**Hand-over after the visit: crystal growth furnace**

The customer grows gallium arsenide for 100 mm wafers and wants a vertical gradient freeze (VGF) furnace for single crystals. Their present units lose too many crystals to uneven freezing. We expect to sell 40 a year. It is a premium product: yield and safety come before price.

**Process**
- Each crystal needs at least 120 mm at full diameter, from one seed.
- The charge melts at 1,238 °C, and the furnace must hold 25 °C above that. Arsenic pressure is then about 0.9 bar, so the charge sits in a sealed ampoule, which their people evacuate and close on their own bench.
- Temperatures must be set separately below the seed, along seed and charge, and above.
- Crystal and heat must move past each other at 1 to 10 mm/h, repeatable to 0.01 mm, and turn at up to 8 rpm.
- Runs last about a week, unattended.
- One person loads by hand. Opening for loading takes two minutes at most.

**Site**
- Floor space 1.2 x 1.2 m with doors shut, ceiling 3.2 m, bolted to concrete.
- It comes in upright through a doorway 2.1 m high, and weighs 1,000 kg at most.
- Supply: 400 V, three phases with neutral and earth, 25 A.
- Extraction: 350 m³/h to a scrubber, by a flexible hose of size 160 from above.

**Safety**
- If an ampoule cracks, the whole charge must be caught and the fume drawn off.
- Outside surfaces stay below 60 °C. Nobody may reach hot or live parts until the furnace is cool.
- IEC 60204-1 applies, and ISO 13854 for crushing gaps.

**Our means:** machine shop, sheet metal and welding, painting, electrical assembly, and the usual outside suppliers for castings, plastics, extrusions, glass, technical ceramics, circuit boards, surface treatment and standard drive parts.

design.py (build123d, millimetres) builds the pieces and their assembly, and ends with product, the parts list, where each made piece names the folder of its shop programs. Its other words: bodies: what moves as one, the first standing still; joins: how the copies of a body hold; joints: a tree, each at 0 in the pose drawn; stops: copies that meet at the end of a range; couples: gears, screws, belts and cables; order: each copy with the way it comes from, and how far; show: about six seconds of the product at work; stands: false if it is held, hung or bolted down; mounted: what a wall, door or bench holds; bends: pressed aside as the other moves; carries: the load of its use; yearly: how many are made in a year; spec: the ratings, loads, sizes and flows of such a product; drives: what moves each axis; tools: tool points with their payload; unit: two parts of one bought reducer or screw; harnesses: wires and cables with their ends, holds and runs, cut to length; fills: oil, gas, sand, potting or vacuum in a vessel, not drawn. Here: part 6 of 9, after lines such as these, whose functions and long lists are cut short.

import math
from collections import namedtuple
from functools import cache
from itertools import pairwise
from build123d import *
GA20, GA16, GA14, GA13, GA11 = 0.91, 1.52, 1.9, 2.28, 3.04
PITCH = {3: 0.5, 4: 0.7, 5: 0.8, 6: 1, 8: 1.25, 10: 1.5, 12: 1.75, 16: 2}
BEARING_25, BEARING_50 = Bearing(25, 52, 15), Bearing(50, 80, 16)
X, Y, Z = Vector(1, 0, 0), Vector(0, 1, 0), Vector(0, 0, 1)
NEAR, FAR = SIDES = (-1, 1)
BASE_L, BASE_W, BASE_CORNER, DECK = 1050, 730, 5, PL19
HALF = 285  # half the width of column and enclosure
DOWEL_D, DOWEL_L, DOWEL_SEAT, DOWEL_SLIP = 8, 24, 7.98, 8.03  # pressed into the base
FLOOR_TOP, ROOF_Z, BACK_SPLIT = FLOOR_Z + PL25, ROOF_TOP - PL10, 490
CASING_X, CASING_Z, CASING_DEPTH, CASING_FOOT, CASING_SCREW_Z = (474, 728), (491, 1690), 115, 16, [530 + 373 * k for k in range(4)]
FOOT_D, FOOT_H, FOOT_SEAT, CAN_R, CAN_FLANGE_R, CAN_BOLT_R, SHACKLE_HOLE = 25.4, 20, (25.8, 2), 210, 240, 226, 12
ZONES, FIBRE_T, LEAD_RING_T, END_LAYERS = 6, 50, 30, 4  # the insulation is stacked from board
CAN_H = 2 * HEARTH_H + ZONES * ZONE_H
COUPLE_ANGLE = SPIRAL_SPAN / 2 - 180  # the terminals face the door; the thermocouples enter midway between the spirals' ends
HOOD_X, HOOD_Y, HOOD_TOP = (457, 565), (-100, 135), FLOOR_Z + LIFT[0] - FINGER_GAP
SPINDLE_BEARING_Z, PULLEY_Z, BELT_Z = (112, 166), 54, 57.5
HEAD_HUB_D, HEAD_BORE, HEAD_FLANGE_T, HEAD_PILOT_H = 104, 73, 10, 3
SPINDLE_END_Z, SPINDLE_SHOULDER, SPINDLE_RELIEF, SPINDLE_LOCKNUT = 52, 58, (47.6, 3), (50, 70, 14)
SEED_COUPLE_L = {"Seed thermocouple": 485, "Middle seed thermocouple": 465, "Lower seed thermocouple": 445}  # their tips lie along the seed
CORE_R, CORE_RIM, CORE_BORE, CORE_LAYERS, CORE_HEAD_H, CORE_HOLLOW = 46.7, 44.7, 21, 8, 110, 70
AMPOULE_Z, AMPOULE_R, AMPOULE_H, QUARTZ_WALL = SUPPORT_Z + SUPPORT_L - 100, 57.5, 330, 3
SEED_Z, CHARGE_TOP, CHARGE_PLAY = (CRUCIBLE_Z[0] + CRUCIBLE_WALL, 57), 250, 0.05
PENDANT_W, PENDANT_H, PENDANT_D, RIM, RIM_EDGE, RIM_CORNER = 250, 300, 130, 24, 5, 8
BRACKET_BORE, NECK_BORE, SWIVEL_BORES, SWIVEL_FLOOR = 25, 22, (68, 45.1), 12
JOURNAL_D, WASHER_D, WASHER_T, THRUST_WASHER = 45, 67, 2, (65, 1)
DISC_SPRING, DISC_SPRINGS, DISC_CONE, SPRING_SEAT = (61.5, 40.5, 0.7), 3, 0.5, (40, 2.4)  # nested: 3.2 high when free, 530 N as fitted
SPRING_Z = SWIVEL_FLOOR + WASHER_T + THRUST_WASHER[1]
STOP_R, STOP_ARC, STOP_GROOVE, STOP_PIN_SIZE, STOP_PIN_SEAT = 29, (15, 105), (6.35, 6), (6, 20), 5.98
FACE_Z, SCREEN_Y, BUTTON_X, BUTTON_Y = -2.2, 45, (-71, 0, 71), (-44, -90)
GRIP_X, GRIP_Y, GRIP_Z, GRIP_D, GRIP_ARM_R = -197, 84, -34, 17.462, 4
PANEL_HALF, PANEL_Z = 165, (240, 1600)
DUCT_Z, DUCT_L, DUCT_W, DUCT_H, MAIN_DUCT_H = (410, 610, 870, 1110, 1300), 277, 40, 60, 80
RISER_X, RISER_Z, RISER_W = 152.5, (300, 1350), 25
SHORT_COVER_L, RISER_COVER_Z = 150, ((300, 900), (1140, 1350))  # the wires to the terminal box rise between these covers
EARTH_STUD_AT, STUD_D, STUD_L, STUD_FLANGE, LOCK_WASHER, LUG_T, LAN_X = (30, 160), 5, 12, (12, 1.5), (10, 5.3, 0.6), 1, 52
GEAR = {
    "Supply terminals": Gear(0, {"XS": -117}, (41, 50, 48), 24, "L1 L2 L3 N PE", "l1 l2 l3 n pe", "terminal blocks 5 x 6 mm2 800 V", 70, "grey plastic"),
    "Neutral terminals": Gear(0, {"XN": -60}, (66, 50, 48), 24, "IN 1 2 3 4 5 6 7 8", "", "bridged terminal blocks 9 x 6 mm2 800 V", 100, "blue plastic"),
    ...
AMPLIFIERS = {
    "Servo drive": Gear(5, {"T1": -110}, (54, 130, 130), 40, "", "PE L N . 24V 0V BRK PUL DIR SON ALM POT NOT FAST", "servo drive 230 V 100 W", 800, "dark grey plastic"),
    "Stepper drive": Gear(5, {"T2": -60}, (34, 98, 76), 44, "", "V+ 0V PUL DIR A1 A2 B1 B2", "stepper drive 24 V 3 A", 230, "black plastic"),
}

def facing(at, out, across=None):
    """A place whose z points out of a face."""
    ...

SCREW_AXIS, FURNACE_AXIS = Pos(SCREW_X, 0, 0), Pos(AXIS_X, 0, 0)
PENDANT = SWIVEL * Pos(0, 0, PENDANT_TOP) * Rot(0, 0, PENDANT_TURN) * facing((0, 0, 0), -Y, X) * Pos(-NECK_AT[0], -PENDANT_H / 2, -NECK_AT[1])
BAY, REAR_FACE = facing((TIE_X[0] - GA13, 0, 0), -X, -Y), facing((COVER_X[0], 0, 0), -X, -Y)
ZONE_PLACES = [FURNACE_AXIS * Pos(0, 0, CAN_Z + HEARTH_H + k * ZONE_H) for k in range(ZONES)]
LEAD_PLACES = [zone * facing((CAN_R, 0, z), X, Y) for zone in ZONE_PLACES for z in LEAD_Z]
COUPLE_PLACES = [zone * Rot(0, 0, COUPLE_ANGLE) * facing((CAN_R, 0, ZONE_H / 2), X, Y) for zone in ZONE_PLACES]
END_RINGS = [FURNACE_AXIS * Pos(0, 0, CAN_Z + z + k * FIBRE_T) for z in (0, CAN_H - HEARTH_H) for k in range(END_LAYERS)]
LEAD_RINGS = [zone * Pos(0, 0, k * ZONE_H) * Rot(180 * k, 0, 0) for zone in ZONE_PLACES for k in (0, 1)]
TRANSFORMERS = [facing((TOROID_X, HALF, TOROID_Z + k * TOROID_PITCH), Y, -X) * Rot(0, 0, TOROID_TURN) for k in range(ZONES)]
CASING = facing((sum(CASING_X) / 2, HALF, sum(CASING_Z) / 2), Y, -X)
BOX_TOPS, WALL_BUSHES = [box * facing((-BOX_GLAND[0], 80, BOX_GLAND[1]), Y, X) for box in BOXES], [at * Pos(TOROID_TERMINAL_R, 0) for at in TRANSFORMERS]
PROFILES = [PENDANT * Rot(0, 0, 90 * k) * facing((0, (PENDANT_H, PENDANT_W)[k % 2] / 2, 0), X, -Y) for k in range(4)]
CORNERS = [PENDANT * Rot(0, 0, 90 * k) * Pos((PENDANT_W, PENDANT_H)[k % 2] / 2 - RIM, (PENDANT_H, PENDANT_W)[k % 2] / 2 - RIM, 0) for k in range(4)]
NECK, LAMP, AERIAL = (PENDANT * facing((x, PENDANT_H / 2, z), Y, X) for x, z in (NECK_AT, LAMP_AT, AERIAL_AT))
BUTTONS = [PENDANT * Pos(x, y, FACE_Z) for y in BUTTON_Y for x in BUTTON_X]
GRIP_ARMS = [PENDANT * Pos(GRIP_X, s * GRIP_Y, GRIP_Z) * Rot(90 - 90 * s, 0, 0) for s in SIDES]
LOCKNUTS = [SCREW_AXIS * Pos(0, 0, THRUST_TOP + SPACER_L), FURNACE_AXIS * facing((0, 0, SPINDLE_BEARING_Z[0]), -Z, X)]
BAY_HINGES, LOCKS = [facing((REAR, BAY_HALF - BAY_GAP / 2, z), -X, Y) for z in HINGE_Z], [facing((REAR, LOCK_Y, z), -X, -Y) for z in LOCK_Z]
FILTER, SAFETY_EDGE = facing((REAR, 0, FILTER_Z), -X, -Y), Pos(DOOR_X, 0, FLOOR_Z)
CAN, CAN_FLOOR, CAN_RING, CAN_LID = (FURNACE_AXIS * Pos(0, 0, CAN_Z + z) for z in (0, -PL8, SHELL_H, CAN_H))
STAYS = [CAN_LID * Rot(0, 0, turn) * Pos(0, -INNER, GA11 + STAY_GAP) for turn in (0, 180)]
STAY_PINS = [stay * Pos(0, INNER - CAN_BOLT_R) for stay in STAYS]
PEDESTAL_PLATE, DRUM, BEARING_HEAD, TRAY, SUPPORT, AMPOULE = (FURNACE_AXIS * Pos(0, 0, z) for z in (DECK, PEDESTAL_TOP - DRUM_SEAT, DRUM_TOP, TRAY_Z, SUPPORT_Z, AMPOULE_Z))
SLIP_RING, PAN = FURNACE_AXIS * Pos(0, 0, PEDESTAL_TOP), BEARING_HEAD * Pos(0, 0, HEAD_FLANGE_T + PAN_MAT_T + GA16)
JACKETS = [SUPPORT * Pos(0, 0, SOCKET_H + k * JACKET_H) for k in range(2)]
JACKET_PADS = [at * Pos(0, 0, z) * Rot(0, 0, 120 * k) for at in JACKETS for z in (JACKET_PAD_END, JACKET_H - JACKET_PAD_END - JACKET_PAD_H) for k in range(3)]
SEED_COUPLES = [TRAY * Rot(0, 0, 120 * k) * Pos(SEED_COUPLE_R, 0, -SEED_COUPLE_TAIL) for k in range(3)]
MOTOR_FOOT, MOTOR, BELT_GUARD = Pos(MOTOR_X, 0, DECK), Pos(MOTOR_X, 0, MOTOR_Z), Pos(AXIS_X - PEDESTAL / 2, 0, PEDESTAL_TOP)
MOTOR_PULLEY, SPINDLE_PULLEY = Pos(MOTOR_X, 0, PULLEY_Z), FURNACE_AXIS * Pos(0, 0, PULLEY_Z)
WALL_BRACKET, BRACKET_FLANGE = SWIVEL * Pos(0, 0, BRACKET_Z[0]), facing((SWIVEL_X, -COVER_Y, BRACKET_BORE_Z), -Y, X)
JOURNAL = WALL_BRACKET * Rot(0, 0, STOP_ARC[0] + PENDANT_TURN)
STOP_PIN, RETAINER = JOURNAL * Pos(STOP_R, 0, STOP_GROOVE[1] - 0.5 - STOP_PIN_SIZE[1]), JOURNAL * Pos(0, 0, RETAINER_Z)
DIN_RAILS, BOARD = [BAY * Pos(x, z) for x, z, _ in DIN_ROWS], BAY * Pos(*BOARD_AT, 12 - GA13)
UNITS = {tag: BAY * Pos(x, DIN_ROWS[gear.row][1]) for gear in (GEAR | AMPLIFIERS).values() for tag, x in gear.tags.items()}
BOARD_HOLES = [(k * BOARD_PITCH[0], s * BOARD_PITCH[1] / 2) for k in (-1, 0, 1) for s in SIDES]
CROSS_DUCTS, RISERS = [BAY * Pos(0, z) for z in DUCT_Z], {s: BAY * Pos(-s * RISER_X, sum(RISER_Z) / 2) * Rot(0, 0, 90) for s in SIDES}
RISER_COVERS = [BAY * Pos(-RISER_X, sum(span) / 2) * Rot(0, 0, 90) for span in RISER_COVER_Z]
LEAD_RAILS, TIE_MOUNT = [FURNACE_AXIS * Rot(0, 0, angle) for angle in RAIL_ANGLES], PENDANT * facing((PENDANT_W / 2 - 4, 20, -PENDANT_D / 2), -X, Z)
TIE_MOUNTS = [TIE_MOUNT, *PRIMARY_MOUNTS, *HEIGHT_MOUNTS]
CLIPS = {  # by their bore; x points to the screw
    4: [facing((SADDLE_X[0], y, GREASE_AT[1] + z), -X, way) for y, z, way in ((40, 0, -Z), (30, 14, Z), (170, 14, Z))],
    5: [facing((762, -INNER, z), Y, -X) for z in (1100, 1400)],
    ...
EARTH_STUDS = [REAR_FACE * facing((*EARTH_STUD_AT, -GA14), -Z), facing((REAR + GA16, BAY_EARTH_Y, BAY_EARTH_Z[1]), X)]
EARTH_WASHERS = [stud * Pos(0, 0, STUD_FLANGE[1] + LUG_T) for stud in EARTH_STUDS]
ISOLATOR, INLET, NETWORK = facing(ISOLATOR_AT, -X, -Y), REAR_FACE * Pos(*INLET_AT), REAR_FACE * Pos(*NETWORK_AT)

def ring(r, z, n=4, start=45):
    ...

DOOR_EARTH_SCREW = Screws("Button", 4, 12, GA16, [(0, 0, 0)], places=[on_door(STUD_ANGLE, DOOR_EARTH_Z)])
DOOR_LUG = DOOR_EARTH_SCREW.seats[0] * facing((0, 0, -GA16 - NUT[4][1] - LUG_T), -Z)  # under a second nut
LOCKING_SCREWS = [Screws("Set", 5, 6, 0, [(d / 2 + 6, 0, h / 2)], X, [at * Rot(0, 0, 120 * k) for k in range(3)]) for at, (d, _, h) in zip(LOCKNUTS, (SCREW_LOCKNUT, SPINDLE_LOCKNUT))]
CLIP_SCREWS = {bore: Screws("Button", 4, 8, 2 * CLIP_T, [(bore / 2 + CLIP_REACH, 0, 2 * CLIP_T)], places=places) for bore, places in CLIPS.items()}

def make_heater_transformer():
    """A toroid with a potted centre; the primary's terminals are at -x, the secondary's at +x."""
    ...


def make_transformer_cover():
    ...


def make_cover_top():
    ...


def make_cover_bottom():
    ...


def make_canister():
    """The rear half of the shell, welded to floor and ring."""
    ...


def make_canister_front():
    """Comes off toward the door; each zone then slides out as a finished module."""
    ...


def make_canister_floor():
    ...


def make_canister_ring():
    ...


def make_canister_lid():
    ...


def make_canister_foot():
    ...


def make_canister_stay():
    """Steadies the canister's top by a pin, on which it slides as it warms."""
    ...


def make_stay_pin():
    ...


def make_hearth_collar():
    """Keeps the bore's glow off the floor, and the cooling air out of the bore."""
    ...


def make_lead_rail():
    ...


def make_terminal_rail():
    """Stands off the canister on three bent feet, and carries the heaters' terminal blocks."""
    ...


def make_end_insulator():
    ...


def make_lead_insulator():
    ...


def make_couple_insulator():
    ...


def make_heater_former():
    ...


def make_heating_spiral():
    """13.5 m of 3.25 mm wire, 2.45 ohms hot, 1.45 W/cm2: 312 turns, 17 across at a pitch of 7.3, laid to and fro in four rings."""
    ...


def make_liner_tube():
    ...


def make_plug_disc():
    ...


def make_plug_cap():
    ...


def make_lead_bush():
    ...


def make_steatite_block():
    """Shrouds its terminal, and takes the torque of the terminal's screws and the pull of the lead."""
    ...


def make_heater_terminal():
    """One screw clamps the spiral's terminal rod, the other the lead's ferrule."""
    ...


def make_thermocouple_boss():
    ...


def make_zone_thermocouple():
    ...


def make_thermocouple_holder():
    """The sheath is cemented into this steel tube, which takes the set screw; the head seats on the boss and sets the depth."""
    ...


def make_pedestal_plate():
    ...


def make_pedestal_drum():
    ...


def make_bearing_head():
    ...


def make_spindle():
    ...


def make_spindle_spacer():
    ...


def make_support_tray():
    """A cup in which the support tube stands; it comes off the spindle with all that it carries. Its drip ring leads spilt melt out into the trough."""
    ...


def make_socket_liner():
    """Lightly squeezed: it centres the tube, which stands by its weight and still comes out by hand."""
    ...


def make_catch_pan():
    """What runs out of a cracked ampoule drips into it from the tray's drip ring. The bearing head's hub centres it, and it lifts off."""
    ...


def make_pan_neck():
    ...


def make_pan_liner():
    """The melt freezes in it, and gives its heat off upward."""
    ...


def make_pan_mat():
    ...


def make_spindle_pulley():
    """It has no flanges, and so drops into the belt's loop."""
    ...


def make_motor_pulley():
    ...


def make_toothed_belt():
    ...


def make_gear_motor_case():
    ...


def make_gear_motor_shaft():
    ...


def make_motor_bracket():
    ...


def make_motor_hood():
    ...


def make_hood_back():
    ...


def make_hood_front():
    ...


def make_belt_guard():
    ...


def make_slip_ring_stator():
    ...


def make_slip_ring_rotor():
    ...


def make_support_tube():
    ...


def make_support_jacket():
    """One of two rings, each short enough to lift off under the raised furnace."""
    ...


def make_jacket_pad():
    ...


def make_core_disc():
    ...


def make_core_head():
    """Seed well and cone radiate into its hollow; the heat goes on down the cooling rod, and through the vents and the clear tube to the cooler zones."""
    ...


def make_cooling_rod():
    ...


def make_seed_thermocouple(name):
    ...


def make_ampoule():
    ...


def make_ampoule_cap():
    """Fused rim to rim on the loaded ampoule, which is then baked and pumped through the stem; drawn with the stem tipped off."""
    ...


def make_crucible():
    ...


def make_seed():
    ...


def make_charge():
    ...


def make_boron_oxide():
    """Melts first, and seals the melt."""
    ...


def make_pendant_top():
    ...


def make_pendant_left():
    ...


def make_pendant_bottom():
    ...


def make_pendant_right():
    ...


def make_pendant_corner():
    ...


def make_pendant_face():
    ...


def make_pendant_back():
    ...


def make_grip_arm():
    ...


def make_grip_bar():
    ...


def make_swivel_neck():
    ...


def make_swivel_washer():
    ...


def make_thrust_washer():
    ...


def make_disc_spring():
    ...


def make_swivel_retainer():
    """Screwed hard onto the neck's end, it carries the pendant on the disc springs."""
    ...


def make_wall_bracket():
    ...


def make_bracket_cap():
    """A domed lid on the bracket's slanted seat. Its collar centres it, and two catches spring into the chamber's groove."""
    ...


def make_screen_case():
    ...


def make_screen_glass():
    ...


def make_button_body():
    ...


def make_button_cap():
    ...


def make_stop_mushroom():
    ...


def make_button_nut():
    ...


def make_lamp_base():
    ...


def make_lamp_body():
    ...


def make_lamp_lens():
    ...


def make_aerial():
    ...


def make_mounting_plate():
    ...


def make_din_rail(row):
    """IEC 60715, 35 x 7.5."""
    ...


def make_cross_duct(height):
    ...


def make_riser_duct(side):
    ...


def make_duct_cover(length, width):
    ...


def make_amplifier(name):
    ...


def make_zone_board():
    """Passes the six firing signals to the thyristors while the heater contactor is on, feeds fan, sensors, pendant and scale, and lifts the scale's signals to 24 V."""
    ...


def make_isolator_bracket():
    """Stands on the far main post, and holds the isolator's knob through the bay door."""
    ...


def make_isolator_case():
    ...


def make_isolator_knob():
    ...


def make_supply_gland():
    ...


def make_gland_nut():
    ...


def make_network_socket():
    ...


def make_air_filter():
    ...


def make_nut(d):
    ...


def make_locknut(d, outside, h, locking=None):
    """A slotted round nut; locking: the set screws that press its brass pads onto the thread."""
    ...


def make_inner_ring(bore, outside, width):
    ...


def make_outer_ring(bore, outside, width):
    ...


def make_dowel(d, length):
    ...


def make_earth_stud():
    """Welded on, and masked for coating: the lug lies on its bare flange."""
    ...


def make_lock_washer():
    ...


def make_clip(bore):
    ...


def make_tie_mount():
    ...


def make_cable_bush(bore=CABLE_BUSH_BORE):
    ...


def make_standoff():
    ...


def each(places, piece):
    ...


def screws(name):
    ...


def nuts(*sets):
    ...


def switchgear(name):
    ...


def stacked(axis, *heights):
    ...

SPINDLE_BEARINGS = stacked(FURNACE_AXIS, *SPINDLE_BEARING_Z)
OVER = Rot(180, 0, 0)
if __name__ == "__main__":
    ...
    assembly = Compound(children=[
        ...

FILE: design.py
        BOX_TOPS[0] * make_cable_bush(bore=0),  # Blanking plug-1
        *each([*WALL_BUSHES, BOX_TOPS[1]], make_cable_bush()),  # Cable bush
        *each(TRANSFORMERS, make_heater_transformer()),  # Heater transformer
        CASING * make_transformer_cover(),  # Transformer cover-1
        Pos(CASING.position.X, HALF, CASING_Z[0]) * make_cover_bottom(),  # Cover bottom-1
        Pos(CASING.position.X, HALF, CASING_Z[1] - GA16) * make_cover_top(),  # Cover top-1
        CAN * make_canister(),  # Canister-1
        CAN * make_canister_front(),  # Canister front-1
        CAN_FLOOR * make_canister_floor(),  # Canister floor-1
        CAN_RING * make_canister_ring(),  # Canister ring-1
        CAN_LID * make_canister_lid(),  # Canister lid-1
        *each([FURNACE_AXIS * Pos(at) for at in ring(CAN_BOLT_R, FLOOR_TOP - FOOT_SEAT[1])], make_canister_foot()),  # Canister foot
        *each(STAYS, make_canister_stay()),  # Canister stay
        *each(STAY_PINS, make_stay_pin()),  # Stay pin
        CAN_FLOOR * OVER * make_hearth_collar(),  # Hearth collar-1
        *each(LEAD_RAILS, make_lead_rail()),  # Lead rail
        *each(END_RINGS, make_end_insulator()),  # End insulator
        *each(ZONE_PLACES, make_heater_former()),  # Heater former
        *each(LEAD_RINGS, make_lead_insulator()),  # Lead insulator
        *each([zone * Rot(0, 0, COUPLE_ANGLE) * Pos(0, 0, LEAD_RING_T) for zone in ZONE_PLACES], make_couple_insulator()),  # Couple insulator
        *each(ZONE_PLACES, make_heating_spiral()),  # Heating spiral
        *each(stacked(CAN, 0, CAN_H / 2), make_liner_tube()),  # Liner tube
        CAN_LID * Pos(0, 0, GA11) * make_plug_cap(),  # Plug cap-1
        *each(stacked(CAN_LID, *[GA11 - (k + 1) * FIBRE_T for k in range(END_LAYERS)]), make_plug_disc()),  # Plug disc

        *each(LEAD_PLACES, make_lead_bush()),  # Lead bush
        LEAD_PLACES[0] * make_terminal_rail(),  # Terminal rail-1
        *each(LEAD_PLACES, make_steatite_block()),  # Steatite block
        *each(LEAD_PLACES, make_heater_terminal()),  # Heater terminal
        *each(COUPLE_PLACES, make_thermocouple_boss()),  # Thermocouple boss
        *each(COUPLE_PLACES, make_zone_thermocouple()),  # Zone thermocouple
        *each(COUPLE_PLACES, make_thermocouple_holder()),  # Thermocouple holder
        PEDESTAL_PLATE * make_pedestal_plate(),  # Pedestal plate-1
        DRUM * make_pedestal_drum(),  # Pedestal drum-1
        BEARING_HEAD * make_bearing_head(),  # Bearing head-1
        *each(SPINDLE_BEARINGS, make_inner_ring(*BEARING_50)),  # Spindle bearing inner
        *each(SPINDLE_BEARINGS, make_outer_ring(*BEARING_50)),  # Spindle bearing outer
        SPINDLE_BEARINGS[0] * Pos(0, 0, BEARING_50.width) * make_spindle_spacer(),  # Spindle spacer-1
        LOCKNUTS[1] * make_locknut(*SPINDLE_LOCKNUT, LOCKING_SCREWS[1]),  # Spindle locknut-1
        TRAY * make_spindle(),  # Spindle-1
        TRAY * make_support_tray(),  # Support tray-1
        PAN * make_catch_pan(),  # Catch pan-1
        PAN * make_pan_neck(),  # Pan neck-1
        PAN * make_pan_liner(),  # Pan liner-1
        BEARING_HEAD * Pos(0, 0, HEAD_FLANGE_T) * make_pan_mat(),  # Pan mat-1
        SPINDLE_PULLEY * make_spindle_pulley(),  # Spindle pulley-1
        MOTOR_PULLEY * make_motor_pulley(),  # Motor pulley-1
        FURNACE_AXIS * Pos(0, 0, BELT_Z) * make_toothed_belt(),  # Toothed belt-1
        MOTOR * make_gear_motor_case(),  # Gear motor case-1
        MOTOR * make_gear_motor_shaft(),  # Gear motor shaft-1
        MOTOR_FOOT * make_motor_bracket(),  # Motor bracket-1
        MOTOR_FOOT * make_motor_hood(),  # Motor hood-1
        Pos(HOOD_X[0], 0, DECK) * make_hood_back(),  # Hood back-1
        Pos(HOOD_X[1] - GA16, 0, DECK) * make_hood_front(),  # Hood front-1
        BELT_GUARD * make_belt_guard(),  # Belt guard-1
        SLIP_RING * make_slip_ring_stator(),  # Slip ring stator-1
        SLIP_RING * make_slip_ring_rotor(),  # Slip ring rotor-1
        SUPPORT * make_support_tube(),  # Support tube-1
        SUPPORT * make_socket_liner(),  # Socket liner-1
        *each(JACKETS, make_support_jacket()),  # Support jacket
        *each(JACKET_PADS, make_jacket_pad()),  # Jacket pad
        *each(stacked(SUPPORT, *[k * FIBRE_T for k in range(CORE_LAYERS)]), make_core_disc()),  # Core disc
        SUPPORT * Pos(0, 0, CORE_LAYERS * FIBRE_T) * make_core_head(),  # Core head-1
        SUPPORT * make_cooling_rod(),  # Cooling rod-1
        SEED_COUPLES[0] * make_seed_thermocouple("Seed thermocouple"),  # Seed thermocouple-1
        SEED_COUPLES[1] * make_seed_thermocouple("Middle seed thermocouple"),  # Middle seed thermocouple-1
        SEED_COUPLES[2] * make_seed_thermocouple("Lower seed thermocouple"),  # Lower seed thermocouple-1
        AMPOULE * make_ampoule(),  # Ampoule-1
        AMPOULE * Pos(0, 0, AMPOULE_H) * make_ampoule_cap(),  # Ampoule cap-1
        AMPOULE * make_crucible(),  # Crucible-1
        AMPOULE * make_seed(),  # Seed-1
        AMPOULE * make_charge(),  # Charge-1
        AMPOULE * Pos(0, 0, CHARGE_TOP) * make_boron_oxide(),  # Boron oxide-1
        WALL_BRACKET * make_wall_bracket(),  # Wall bracket-1
        WALL_BRACKET * make_bracket_cap(),  # Bracket cap-1
        NECK * make_swivel_neck(),  # Swivel neck-1
        *each(stacked(JOURNAL, -WASHER_T, SWIVEL_FLOOR), make_swivel_washer()),  # Swivel washer
        JOURNAL * Pos(0, 0, SWIVEL_FLOOR + WASHER_T) * make_thrust_washer(),  # Thrust washer-1
        *each(stacked(JOURNAL, *[SPRING_Z + k * DISC_SPRING[2] for k in range(DISC_SPRINGS)]), make_disc_spring()),  # Disc spring
        RETAINER * make_swivel_retainer(),  # Swivel retainer-1
        STOP_PIN * make_dowel(*STOP_PIN_SIZE),  # Stop pin-1
        PROFILES[0] * make_pendant_top(),  # Pendant top-1
        PROFILES[1] * make_pendant_left(),  # Pendant left-1
        PROFILES[2] * make_pendant_bottom(),  # Pendant bottom-1
        PROFILES[3] * make_pendant_right(),  # Pendant right-1
        *each(CORNERS, make_pendant_corner()),  # Pendant corner
        PENDANT * Pos(0, 0, FACE_Z) * make_pendant_face(),  # Pendant face-1
        PENDANT * Pos(0, 0, -PENDANT_D) * make_pendant_back(),  # Pendant back-1
        *each(GRIP_ARMS, make_grip_arm()),  # Grip arm
        PENDANT * facing((GRIP_X, 0, GRIP_Z), Y) * make_grip_bar(),  # Grip bar-1
        PENDANT * Pos(0, SCREEN_Y, FACE_Z) * make_screen_case(),  # Screen case-1
        PENDANT * Pos(0, SCREEN_Y, FACE_Z) * make_screen_glass(),  # Screen glass-1
        BUTTONS[0] * make_button_body(),  # Stop body-1
        BUTTONS[0] * make_stop_mushroom(),  # Stop mushroom-1
        *each(BUTTONS[1:], make_button_body()),  # Button body
        *each(BUTTONS[1:4], make_button_cap()),  # Green button
        *each(BUTTONS[4:], make_button_cap()),  # Red button
        *each([at * Pos(0, 0, -sheet) * OVER for sheet, places in ((GA11, BUTTONS), (GA14, [NETWORK]), (GA16, LOCKS)) for at in places], make_button_nut()),  # Panel nut
        LAMP * make_lamp_base(),  # Lamp base-1
        LAMP * make_lamp_body(),  # Lamp body-1
        LAMP * make_lamp_lens(),  # Lamp lens-1
        AERIAL * make_aerial(),  # Aerial-1
        BAY * Pos(0, sum(PANEL_Z) / 2) * make_mounting_plate(),  # Mounting plate-1
        *each(DIN_RAILS[:3] + DIN_RAILS[4:5], make_din_rail(0)),  # DIN rail
        DIN_RAILS[3] * make_din_rail(3),  # Short DIN rail-1
        DIN_RAILS[5] * make_din_rail(5),  # Top DIN rail-1
        CROSS_DUCTS[0] * make_cross_duct(MAIN_DUCT_H),  # Main duct-1
        *each(CROSS_DUCTS[1:], make_cross_duct(DUCT_H)),  # Cross duct
        RISERS[NEAR] * make_riser_duct(NEAR),  # Signal duct-1
        RISERS[FAR] * make_riser_duct(FAR),  # Power duct-1
        *each([CROSS_DUCTS[0] * Pos(0, 0, MAIN_DUCT_H - DUCT_H), *CROSS_DUCTS[1:3], CROSS_DUCTS[4]], make_duct_cover(DUCT_L, DUCT_W)),  # Cross duct cover
        CROSS_DUCTS[3] * Pos((DUCT_L - SHORT_COVER_L) / 2, 0) * make_duct_cover(SHORT_COVER_L, DUCT_W),  # Short duct cover-1
        RISERS[NEAR] * make_duct_cover(RISER_Z[1] - RISER_Z[0], RISER_W),  # Signal duct cover-1
        RISER_COVERS[0] * make_duct_cover(RISER_COVER_Z[0][1] - RISER_COVER_Z[0][0], RISER_W),  # Lower duct cover-1
        RISER_COVERS[1] * make_duct_cover(RISER_COVER_Z[1][1] - RISER_COVER_Z[1][0], RISER_W),  # Upper duct cover-1
        *switchgear("Supply terminals"),  # Supply terminals
        *switchgear("Neutral terminals"),  # Neutral terminals
        *switchgear("Earth terminals"),  # Earth terminals
        *switchgear("Lower terminals"),  # Lower terminals
        *switchgear("Upper terminals"),  # Upper terminals
        *switchgear("Potential terminals"),  # Potential terminals
        *switchgear("Main breaker"),  # Main breaker
        *switchgear("Control breaker"),  # Control breaker
        *switchgear("Contactor"),  # Contactor
        *switchgear("Fuse holder"),  # Fuse holder
        *switchgear("Thyristor controller"),  # Thyristor controller
        *switchgear("Power supply"),  # Power supply
        *switchgear("Safety relay"),  # Safety relay
        *switchgear("Draught relay"),  # Draught relay
        *switchgear("Temperature limiter"),  # Temperature limiter
        *switchgear("Controller"),  # Controller
        *switchgear("Thermocouple module"),  # Thermocouple module
        UNITS["T1"] * make_amplifier("Servo drive"),  # Servo drive-1
        UNITS["T2"] * make_amplifier("Stepper drive"),  # Stepper drive-1
        BOARD * make_zone_board(),  # Zone board-1
        *each([BOARD * Pos(*at, -12) for at in BOARD_HOLES], make_standoff()),  # Standoff
        ISOLATOR * make_isolator_bracket(),  # Isolator bracket-1
        ISOLATOR * make_isolator_case(),  # Isolator case-1
        ISOLATOR * make_isolator_knob(),  # Isolator knob-1
        INLET * make_supply_gland(),  # Supply gland-1
        INLET * Pos(0, 0, -GA14) * OVER * make_gland_nut(),  # Gland nut-1
        NETWORK * make_network_socket(),  # Network socket-1
        *each(EARTH_STUDS, make_earth_stud()),  # Earth stud
        *each(EARTH_WASHERS, make_lock_washer()),  # Lock washer
        *each([at * Pos(0, 0, LOCK_WASHER[2]) for at in EARTH_WASHERS], make_nut(STUD_D)),  # Earth nut
        FILTER * make_air_filter(),  # Air filter-1
        *each(CLIPS[4], make_clip(4)),  # Clip 4
        *each(CLIPS[5], make_clip(5)),  # Clip 5
        *each(CLIPS[6], make_clip(6)),  # Clip 6
        *each(CLIPS[8], make_clip(8)),  # Clip 8
        *each(CLIPS[10], make_clip(10)),  # Clip 10
        *each(CLIPS[12], make_clip(12)),  # Clip 12
        *each(CLIPS[14], make_clip(14)),  # Clip 14
        *each(TIE_MOUNTS, make_tie_mount()),  # Tie mount
        *nuts(DOOR_EARTH_SCREW) + [DOOR_LUG * make_nut(4)],  # Nut M4
        *screws("Black screw M3x8"),  # Black screw M3x8
        *screws("Black screw M4x8"),  # Black screw M4x8
        *screws("Black screw M4x20"),  # Black screw M4x20
        *screws("Button screw M4x6"),  # Button screw M4x6
        *screws("Button screw M4x8"),  # Button screw M4x8
        *screws("Button screw M4x12"),  # Button screw M4x12
        *screws("Button screw M5x10"),  # Button screw M5x10
        *screws("Button screw M6x10"),  # Button screw M6x10
        *screws("Button screw M6x12"),  # Button screw M6x12
        *screws("Cap screw M3x10"),  # Cap screw M3x10
        *screws("Cap screw M3x20"),  # Cap screw M3x20
        *screws("Cap screw M4x10"),  # Cap screw M4x10
        *screws("Cap screw M4x16"),  # Cap screw M4x16
        *screws("Cap screw M4x25"),  # Cap screw M4x25
        *screws("Cap screw M4x35"),  # Cap screw M4x35
        *screws("Cap screw M4x40"),  # Cap screw M4x40
        *screws("Cap screw M5x10"),  # Cap screw M5x10
        *screws("Cap screw M5x16"),  # Cap screw M5x16
        *screws("Cap screw M5x30"),  # Cap screw M5x30
        *screws("Cap screw M6x12"),  # Cap screw M6x12
        *screws("Cap screw M6x16"),  # Cap screw M6x16
        *screws("Cap screw M6x20"),  # Cap screw M6x20
        *screws("Cap screw M8x20"),  # Cap screw M8x20
        *screws("Cap screw M8x25"),  # Cap screw M8x25
        *screws("Cap screw M8x45"),  # Cap screw M8x45
        *screws("Cap screw M10x16"),  # Cap screw M10x16
        *screws("Cap screw M10x30"),  # Cap screw M10x30
        *screws("Cap screw M10x35"),  # Cap screw M10x35
        *screws("Cap screw M10x100"),  # Cap screw M10x100
        *screws("Cap screw M12x35"),  # Cap screw M12x35
        *screws("Cap screw M12x80"),  # Cap screw M12x80
        *screws("Earth screw M4x8"),  # Earth screw M4x8
        *screws("Earth screw M6x10"),  # Earth screw M6x10
        *screws("Set screw M4x6"),  # Set screw M4x6
        *screws("Set screw M4x8"),  # Set screw M4x8
        *screws("Set screw M5x6"),  # Set screw M5x6
        *screws("Set screw M6x10"),  # Set screw M6x10
    ])


# ---------------------------------------------------------------- the product
def copies(name, last, first=1):
    return [f"{name}-{k}" for k in range(first, last + 1)]


def one(*names):
    return [f"{name}-1" for name in names]


def of(*sets):
    return [copy for group in sets for copy in group.copies]


def spot(place, *at):
    return [round(v, 3) for v in (place * Pos(*at)).position]


def heading(place, way=Z):
    return [round(v, 5) for v in (place * Pos(way)).position - place.position]


def made(material, finish, *names):
    return {name: {"folder": name.lower().replace(" ", "_"), "material": material, "finish": finish} for name in names}


def bought(what, material, *parts):
    return {name: {"bought": what, "material": material, "finish": finish, "grams": grams} for name, finish, grams in parts}


def thread(d, pitch, z0, z1, male=False):
    return {"male": male, "d": d, "pitch": pitch, "from": [0, 0, z0], "to": [0, 0, z1]}


def threads_for(group, place, depth):
    seats = [place.inverse() * seat for seat in group.seats]
    return [{"male": False, "d": group.d, "pitch": PITCH[group.d], "from": spot(seat, 0, 0, -group.grip), "to": spot(seat, 0, 0, -group.grip - depth)} for seat in seats]


def put(what, way=Z, travel=60):
    return {"put": [what] if isinstance(what, str) else what, "from": list(way), "travel": travel}


def piled(layers, way=Z, travel=60):
    return [put(layer, way, travel) for layer in layers]


def laid(what, how):
    return {"put": [what], "in_place": how}


def fit(*sets):
    """A step for each set of screws and each way in which they go in."""
    steps = {}
    for k, group in enumerate(sets):
        for copy, seat in zip(group.copies, group.seats):
            steps.setdefault((k, *heading(seat)), put([], heading(seat), group.length + 1))["put"].append(copy)
    return list(steps.values())


def singly(group):
    return [put(copy, heading(seat), group.length + 16) for copy, seat in zip(group.copies, group.seats)]


def fit_clips(bore):
    return [*[put(f"Clip {bore}-{k}", heading(at), 20) for k, at in enumerate(CLIPS[bore], 1)], *singly(CLIP_SCREWS[bore])]


def aside(name, first, *steps):
    return {"group": name, "steps": [{"put": [first] if isinstance(first, str) else first}, *steps]}


def hinge(name, on, at, axis, **more):
    return {"name": name, "type": "hinge", "on": on, "moves": name, "at": list(at), "axis": list(axis), **more}


def rings(name, k=1):
    return [f"{name} inner-{k}", f"{name} outer-{k}"]


STEEL, SHEET, GALVANISED, SHAFT_STEEL, STAINLESS = "mild steel S235", "steel DC01", "galvanised steel DX51D", "steel C45", "stainless steel 304"
ALUMINIUM, EXTRUSION, CAST_ALUMINIUM, ACETAL, FIBRE = "aluminium 6061-T6", "aluminium 6063-T6", "aluminium A356", "acetal (POM)", "ceramic fibre board"
YELLOW, LIGHT_GREY, PANEL_GREY, CAST_GREY = "#c8ad08 paint", "#cdc9c0 paint", "#bfc0b7 paint", "#999d96 paint"
SCREW_KINDS = {"Cap": ("ISO4762", "blackened steel"), "Button": ("ISO7380", "stainless steel"), "Black": ("ISO7380", "blackened steel"), "Earth": ("ISO7380", "brass"),
               "Set": ("ISO4026", "stainless steel")}
TERMINAL_BLOCK = "steatite terminal block, one pole 25 mm2, 450 V, 400 C"
ZONE_COUPLE = "duplex type R thermocouple, alumina sheath 6 x 146 in a stainless holding tube 10, with a four-pin socket"

PIECES = {
    **made(STEEL, YELLOW, "Base plate", "Column foot", "Column head", "Column cap", "Near main post", "Far main post", "Near rear post", "Far rear post",
           "Cross tie", "Near edge plate", "Far edge plate", "Rail pad", "Drive shelf", "Cable comb", "Bay jamb", "Bay lintel", "Bay sill"),
    **made(SHEET, LIGHT_GREY, "Near lower cover", "Far lower cover", "Near upper cover", "Far upper cover", "Inlet panel", "Bay door"),
    **made(STAINLESS, "polished stainless steel", "Near gap strip", "Far gap strip", "Front cover", "Service panel", "Door"),
    **made(STAINLESS, "stainless steel", "Rating plate", "Cable peg", "Cable arm", "Limit bracket", "Reader bracket", "Roof hatch", "Door rib", "Interlock plate", "Canister",
           "Canister floor", "Canister ring", "Canister lid", "Canister foot", "Canister stay", "Stay pin", "Lead rail", "Terminal rail", "Thermocouple boss", "Spindle", "Support tray",
           "Exhaust spigot", "Catch pan", "Pan neck", "Swivel retainer", "Canister front", "Transformer cover", "Cover top", "Cover bottom"),
    **made(STEEL, "blackened steel", "Saddle", "Saddle arm", "Nut bracket", "Pedestal plate", "Pedestal drum", "Motor bracket"),
    **made(SHAFT_STEEL, "blackened steel", "Foot housing", "Thrust housing", "Thrust spacer", "Spindle spacer", "Lower stop", "Upper stop"),
    **made(ALUMINIUM, "black anodised aluminium", "Motor stool", "Bearing head"),
    **made(ALUMINIUM, "anodised aluminium", "Reader spacer", "Enclosure floor", "Enclosure roof", "Lower back plate", "Upper back plate"),
    **made(ALUMINIUM, PANEL_GREY, "Near side plate", "Far side plate"),
    **made(CAST_ALUMINIUM, CAST_GREY, "Wall bracket"),
    **made(ALUMINIUM, CAST_GREY, "Swivel neck", "Grip arm", "Grip bar"),
    **made(EXTRUSION, "anodised aluminium", "Pendant top", "Pendant left", "Pendant bottom", "Pendant right"),
    **made("aluminium 5052-H32", "#bdb3a5 paint", "Pendant face", "Pendant back"),
    **made("PA12", "#2e2e2c plastic", "Pendant corner", "Bracket cap"),
    **made(ACETAL, "black plastic", "Swivel washer", "Conduit clamp"),
    **made(SHEET, "black paint", "Motor hood", "Hood back", "Hood front", "Belt guard"),
    **made(GALVANISED, "zinc steel", "Mounting plate", "Isolator bracket"),
    **made(FIBRE, "white ceramic", "Hearth collar", "End insulator", "Lead insulator", "Couple insulator", "Heater former", "Plug cap", "Plug disc", "Core disc", "Core head", "Pan liner"),
    # The jacket is light mullite brick
    **made("refractory brick ceramic", "white ceramic", "Support jacket"),
    **made("ceramic Al2O3", "white ceramic", "Liner tube", "Lead bush"),
    **made("ceramic PBN", "white ceramic", "Crucible"),
    **made("quartz glass", "clear", "Support tube", "Cooling rod", "Ampoule", "Ampoule cap"),
    **made("FR4", "green plastic", "Zone board"),
    **made(STAINLESS, "stainless steel", "Arm eye"),
    **made(ALUMINIUM, "anodised aluminium", "Arm clamp"),
    **bought("linear guide size 30, rail 1320 with two blocks", "steel", ("Guide rail", "steel", 5900), ("Guide block", "steel", 880)),
    **bought("ball screw 32 x 5, ground, with flanged nut and machined ends", "steel", ("Ball screw", "steel", 7900), ("Ball nut", "steel", 650)),
    **bought("progressive grease distributor, five outlets for 4 mm hose, with inlet pipe and nipple", "steel", ("Grease distributor", "zinc steel", 210)),
    **bought("self-adhesive sealing lip, EPDM, 35 wide", "rubber EPDM", ("Slot lip", "black rubber", 110)),
    **bought("angular contact ball bearing 7205, 25 x 52 x 15", "steel", ("Thrust bearing inner", "steel", 45), ("Thrust bearing outer", "steel", 85)),
    **bought("wave washer for a 52 bearing, 51.4 x 42, fitted 3 high", "spring steel", ("Preload washer", "blackened steel", 4)),
    **bought("circlip DIN 472 52 x 2", "spring steel", ("Circlip", "blackened steel", 9)),
    **bought("precision locknut M25 x 1.5, locked radially", "steel", ("Screw locknut", "blackened steel", 52)),
    **bought("precision locknut M50 x 1.5, locked radially", "steel", ("Spindle locknut", "blackened steel", 195)),
    **bought("thrust washer AS 4565, 45 x 65 x 1", "steel", ("Thrust washer", "steel", 13)),
    **bought("disc spring 61.5 x 40.5 x 0.7, free height 1.8", "spring steel", ("Disc spring", "blackened steel", 9)),
    **bought("hardened dowel pin ISO 8734 6 x 20", "bearing steel 100Cr6", ("Stop pin", "steel", 4)),
    **bought("disc coupling with keyed clamp hubs, 56 x 64, bores 20 and 22, 25 N m", "aluminium", ("Coupling", "aluminium", 330)),
    **bought("parallel key DIN 6885 A 6 x 6 x 22", "steel C45", ("Parallel key", "steel", 6)),
    **bought("planetary reducer size 90, 25:1, with clamp coupling", "steel", ("Reducer case", "aluminium", 3200), ("Reducer output", "steel", 480), ("Reducer input", "steel", 100)),
    **bought("servo motor 230 V 100 W, 0.32 N m, peak 0.95, 3000 rpm, with 24 V spring brake and encoder", "steel", ("Servo case", "black paint", 620), ("Servo shaft", "steel", 40)),
    **bought("inductive limit switch M12, 24 V, normally closed", "brass", ("Limit switch", "chrome", 30)),
    **bought("flat inductive safety switch 68 x 40 x 20, range 15 on aluminium, 24 V, two potential-free contacts 1 A", "PBT-GF30", ("Height switch", "yellow plastic", 110)),
    **bought("self-adhesive safety edge 15 x 25, 1460 long, with a chain of break contacts, 24 V", "rubber EPDM", ("Safety edge", "black rubber", 380)),
    **bought("sealed glass linear scale, travel 970, 0.001 mm, 5 V", "aluminium", ("Scale body", "#c6c5b8 paint", 1400), ("Scale reader", "#6e6e68 paint", 150)),
    **bought("shoulder screw ISO 7379 6 x 10, M5, 12.9, hardened and ground", "alloy steel 42CrMo4", ("Arm pivot", "blackened steel", 6)),
    **bought("bridge handle, centres 117, M6", "PA6", ("Door handle", "black plastic", 55)),
    **bought("toggle latch 110 long, with slotted keeper", "stainless steel", ("Latch base", "stainless steel", 26), ("Latch lever", "polished stainless steel", 32),
             ("Latch bail", "stainless steel", 14), ("Latch keeper", "stainless steel", 11)),
    **bought("butt hinge 60 x 46 with a stop at 110 degrees", "stainless steel", ("Hinge fixed leaf", "stainless steel", 50), ("Hinge door leaf", "stainless steel", 32)),
    **bought("quarter-turn cabinet lock M22 for a double-bit key", "zinc", ("Lock housing", "chrome", 30), ("Lock spindle", "chrome", 18)),
    **bought("cam 35 for a quarter-turn lock", "steel", ("Lock cam", "zinc steel", 22)),
    **bought("self-adhesive EPDM foam strip 9 x 5, 4 m", "foam", ("Bay seal", "black rubber", 27)),
    **bought("self-adhesive silicone foam strip 8 x 3, 1.55 m", "foam", ("Door strip", "grey rubber", 15)),
    **bought("air pressure switch 20 Pa, one contact 24 V 1 A, 85 C", "PA6", ("Draught switch", "grey plastic", 90)),
    **bought("coded magnetic safety interlock switch 24 V, two contacts", "PA6", ("Door switch", "red plastic", 35)),
    **bought("coded magnet for the safety switch", "PA6", ("Door magnet", "red plastic", 45)),
    **bought("solenoid door bolt, locked by its spring, stroke 8, 5 N, 24 V 4 W continuous, holds 1000 N", "steel", ("Door lock case", "zinc steel", 170), ("Door lock bolt", "steel", 18)),
    **bought("fan 120 x 25, 24 V 6 W", "PBT-GF30", ("Fan", "black plastic", 170)),
    **bought("wire finger guard, size 120", "steel", ("Finger guard", "chrome", 30)),
    **bought("terminal box 120 x 160 x 70 with terminal strip, screen bar, two glands, rear bush and top hole", "aluminium", ("Terminal box", CAST_GREY, 700), ("Terminal box lid", CAST_GREY, 150)),
    **bought("push-in cable bush for a hole of 24, bore 18", "rubber silicone", ("Cable bush", "grey rubber", 5)),
    **bought("blanking plug for a hole of 24", "rubber silicone", ("Blanking plug", "grey rubber", 6)),
    **bought("grommet for a hole of 10 in 1.5 sheet, bore 6", "rubber EPDM", ("Grommet", "black rubber", 0.5)),
    **bought("toroidal isolating transformer 230 V to 70 V, 2 kVA, class F, 180 x 100, with potted centre and shrouded terminals", "steel", ("Heater transformer", "black plastic", 13500)),
    **bought("FeCrAl heating wire spiral, wire 3.25, with terminal rods 6, 70 V 2000 W, 1400 C", "kanthal FeCrAl", ("Heating spiral", "blackened steel", 855)),
    **bought(ZONE_COUPLE, "ceramic Al2O3", ("Zone thermocouple", "white ceramic", 14)),
    **bought(ZONE_COUPLE, "stainless steel", ("Thermocouple holder", "stainless steel", 45)),
    **{name: {"bought": f"type R thermocouple, alumina sheath 4 x {length}", "material": "ceramic Al2O3", "finish": "white ceramic", "grams": 22} for name, length in SEED_COUPLE_L.items()},
    **bought(TERMINAL_BLOCK, "ceramic steatite", ("Steatite block", "white ceramic", 30)),
    **bought(TERMINAL_BLOCK, "stainless steel", ("Heater terminal", "stainless steel", 12)),
    **bought("timing pulley HTD 5M, 72 teeth, bore 40, without flanges", "aluminium", ("Spindle pulley", "aluminium", 570)),
    **bought("timing pulley HTD 5M, 24 teeth, bore 8", "aluminium", ("Motor pulley", "aluminium", 70)),
    **bought("timing belt HTD 675-5M-15", "rubber", ("Toothed belt", "black rubber", 40)),
    **bought("stepper gear motor NEMA 17, 24 V 2 A, planetary 10:1, 3 N m", "steel", ("Gear motor case", "black paint", 620), ("Gear motor shaft", "steel", 30)),
    **bought("slip ring, 6 thermocouple ways, with a drive pin on its rotor", "aluminium", ("Slip ring stator", "black plastic", 50), ("Slip ring rotor", "aluminium", 20)),
    **bought("ceramic fibre paper pad 3 x 27 x 40", "ceramic fibre felt", ("Jacket pad", "white felt", 1)),
    **bought("ceramic fibre paper strip 1.6 x 69 x 320", "ceramic fibre felt", ("Socket liner", "white felt", 9)),
    **bought("ceramic fibre paper ring 218 x 105 x 3", "ceramic fibre felt", ("Pan mat", "white felt", 18)),
    **bought("gallium arsenide seed crystal 7.9 x 50", "gallium arsenide", ("Seed", "dark grey steel", 13)),
    **bought("polycrystalline gallium arsenide", "gallium arsenide", ("Charge", "dark grey steel", 7100)),
    **bought("dry boron oxide pellet", "boron oxide", ("Boron oxide", "white ceramic", 95)),
    **bought("touch screen 4.3 inch, 24 V 5 W", "ABS", ("Screen case", "#3a3a3c plastic", 260), ("Screen glass", "#d5d2d0 plastic", 20)),
    **bought("emergency stop button 22 mm, mushroom 40, two break contacts, 24 V", "PA6", ("Stop body", "chrome", 50), ("Stop mushroom", "#a02c34 plastic", 15)),
    **bought("push button switch 22 mm, two make contacts, 24 V", "PA6", ("Button body", "chrome", 40), ("Green button", "#1f7a68 plastic", 4), ("Red button", "#a02c34 plastic", 4)),
    **bought("panel nut M22 x 1", "brass", ("Panel nut", "chrome", 8)),
    **bought("folding signal lamp, three colours, 24 V 3 W", "ABS", ("Lamp base", "#d6d3c8 plastic", 90), ("Lamp body", "#d6d3c8 plastic", 110), ("Lamp lens", "#b4b6ba plastic", 40)),
    **bought("stub aerial 2.4 GHz, M6 stud", "ABS", ("Aerial", "black plastic", 10)),
    **bought("DIN rail 35 x 7.5, 276 long", "steel", ("DIN rail", "zinc steel", 95)),
    **bought("DIN rail 35 x 7.5, 138 long", "steel", ("Short DIN rail", "zinc steel", 47)),
    **bought("DIN rail 35 x 7.5, 176 long", "steel", ("Top DIN rail", "zinc steel", 61)),
    **bought("slotted wiring duct 40 x 80", "PVC", ("Main duct", "grey plastic", 80)),
    **bought("slotted wiring duct 40 x 60", "PVC", ("Cross duct", "grey plastic", 65)),
    **bought("slotted wiring duct 25 x 60, for signals", "PVC", ("Signal duct", "grey plastic", 200)),
    **bought("slotted wiring duct 25 x 60, for mains", "PVC", ("Power duct", "grey plastic", 200)),
    **bought("clip-on duct cover 40, 277 long", "PVC", ("Cross duct cover", "grey plastic", 30)),
    **bought("clip-on duct cover 40, 150 long", "PVC", ("Short duct cover", "grey plastic", 16)),
    **bought("clip-on duct cover 25, 1050 long", "PVC", ("Signal duct cover", "grey plastic", 80)),
    **bought("clip-on duct cover 25, 600 long", "PVC", ("Lower duct cover", "grey plastic", 46)),
    **bought("clip-on duct cover 25, 210 long", "PVC", ("Upper duct cover", "grey plastic", 16)),
    **{name: {"bought": gear.what, "material": "PA6 V0", "finish": gear.finish, "grams": gear.grams} for name, gear in (GEAR | AMPLIFIERS).items()},
    **bought("main isolator switch 3-pole 32 A 400 V, lockable", "PA6 V0", ("Isolator case", "yellow plastic", 190), ("Isolator knob", "red plastic", 25)),
    **bought("weld stud M5 x 12 with earthing flange", "steel", ("Earth stud", "zinc steel", 3)),
    **bought("serrated lock washer DIN 6798 A 5.3", "spring steel", ("Lock washer", "zinc steel", 0.3)),
    **bought("cable gland M32 x 1.5", "PA6", ("Supply gland", "black plastic", 30)),
    **bought("gland nut M32 x 1.5", "PA6", ("Gland nut", "black plastic", 5)),
    **bought("panel socket RJ45, M22", "PA6", ("Network socket", "black plastic", 20)),
    **bought("filter grille 150 x 150 with mat", "ABS", ("Air filter", "light grey plastic", 130)),
    **bought("self-adhesive cable tie mount 28 x 28", "PA6", ("Tie mount", "white plastic", 2)),
    **{f"Clip {bore}": {"bought": f"P-clip, bore {bore}, for M4", "material": "stainless steel", "finish": "stainless steel", "grams": 2 + bore // 4} for bore in CLIPS},
    "Foot bearing inner": {"bought": "BEARING 6205"},
    "Foot bearing outer": {"bought": "BEARING 6205"},
    "Spindle bearing inner": {"bought": "BEARING 6010"},
    "Spindle bearing outer": {"bought": "BEARING 6010"},
    "Switch nut": {"bought": "ISO4035 M12x1"},
    "Nut M4": {"bought": "ISO4032 M4", "finish": "stainless steel"},
    "Clinch nut": {"bought": "CLINCH M4", "material": "stainless steel 17-4PH", "finish": "stainless steel"},  # hardened, for stainless sheet
    "Hinge clinch nut": {"bought": "CLINCH M5", "material": "stainless steel 17-4PH", "finish": "stainless steel"},
    "Dowel": {"bought": f"ISO2338 {DOWEL_D}x{DOWEL_L}"},
    "Rivet": {"bought": "RIVET 3x2.8"},
    "Earth nut": {"bought": "ISO4032 M5", "finish": "brass"},
    "Standoff": {"bought": "STANDOFF M3x12"},
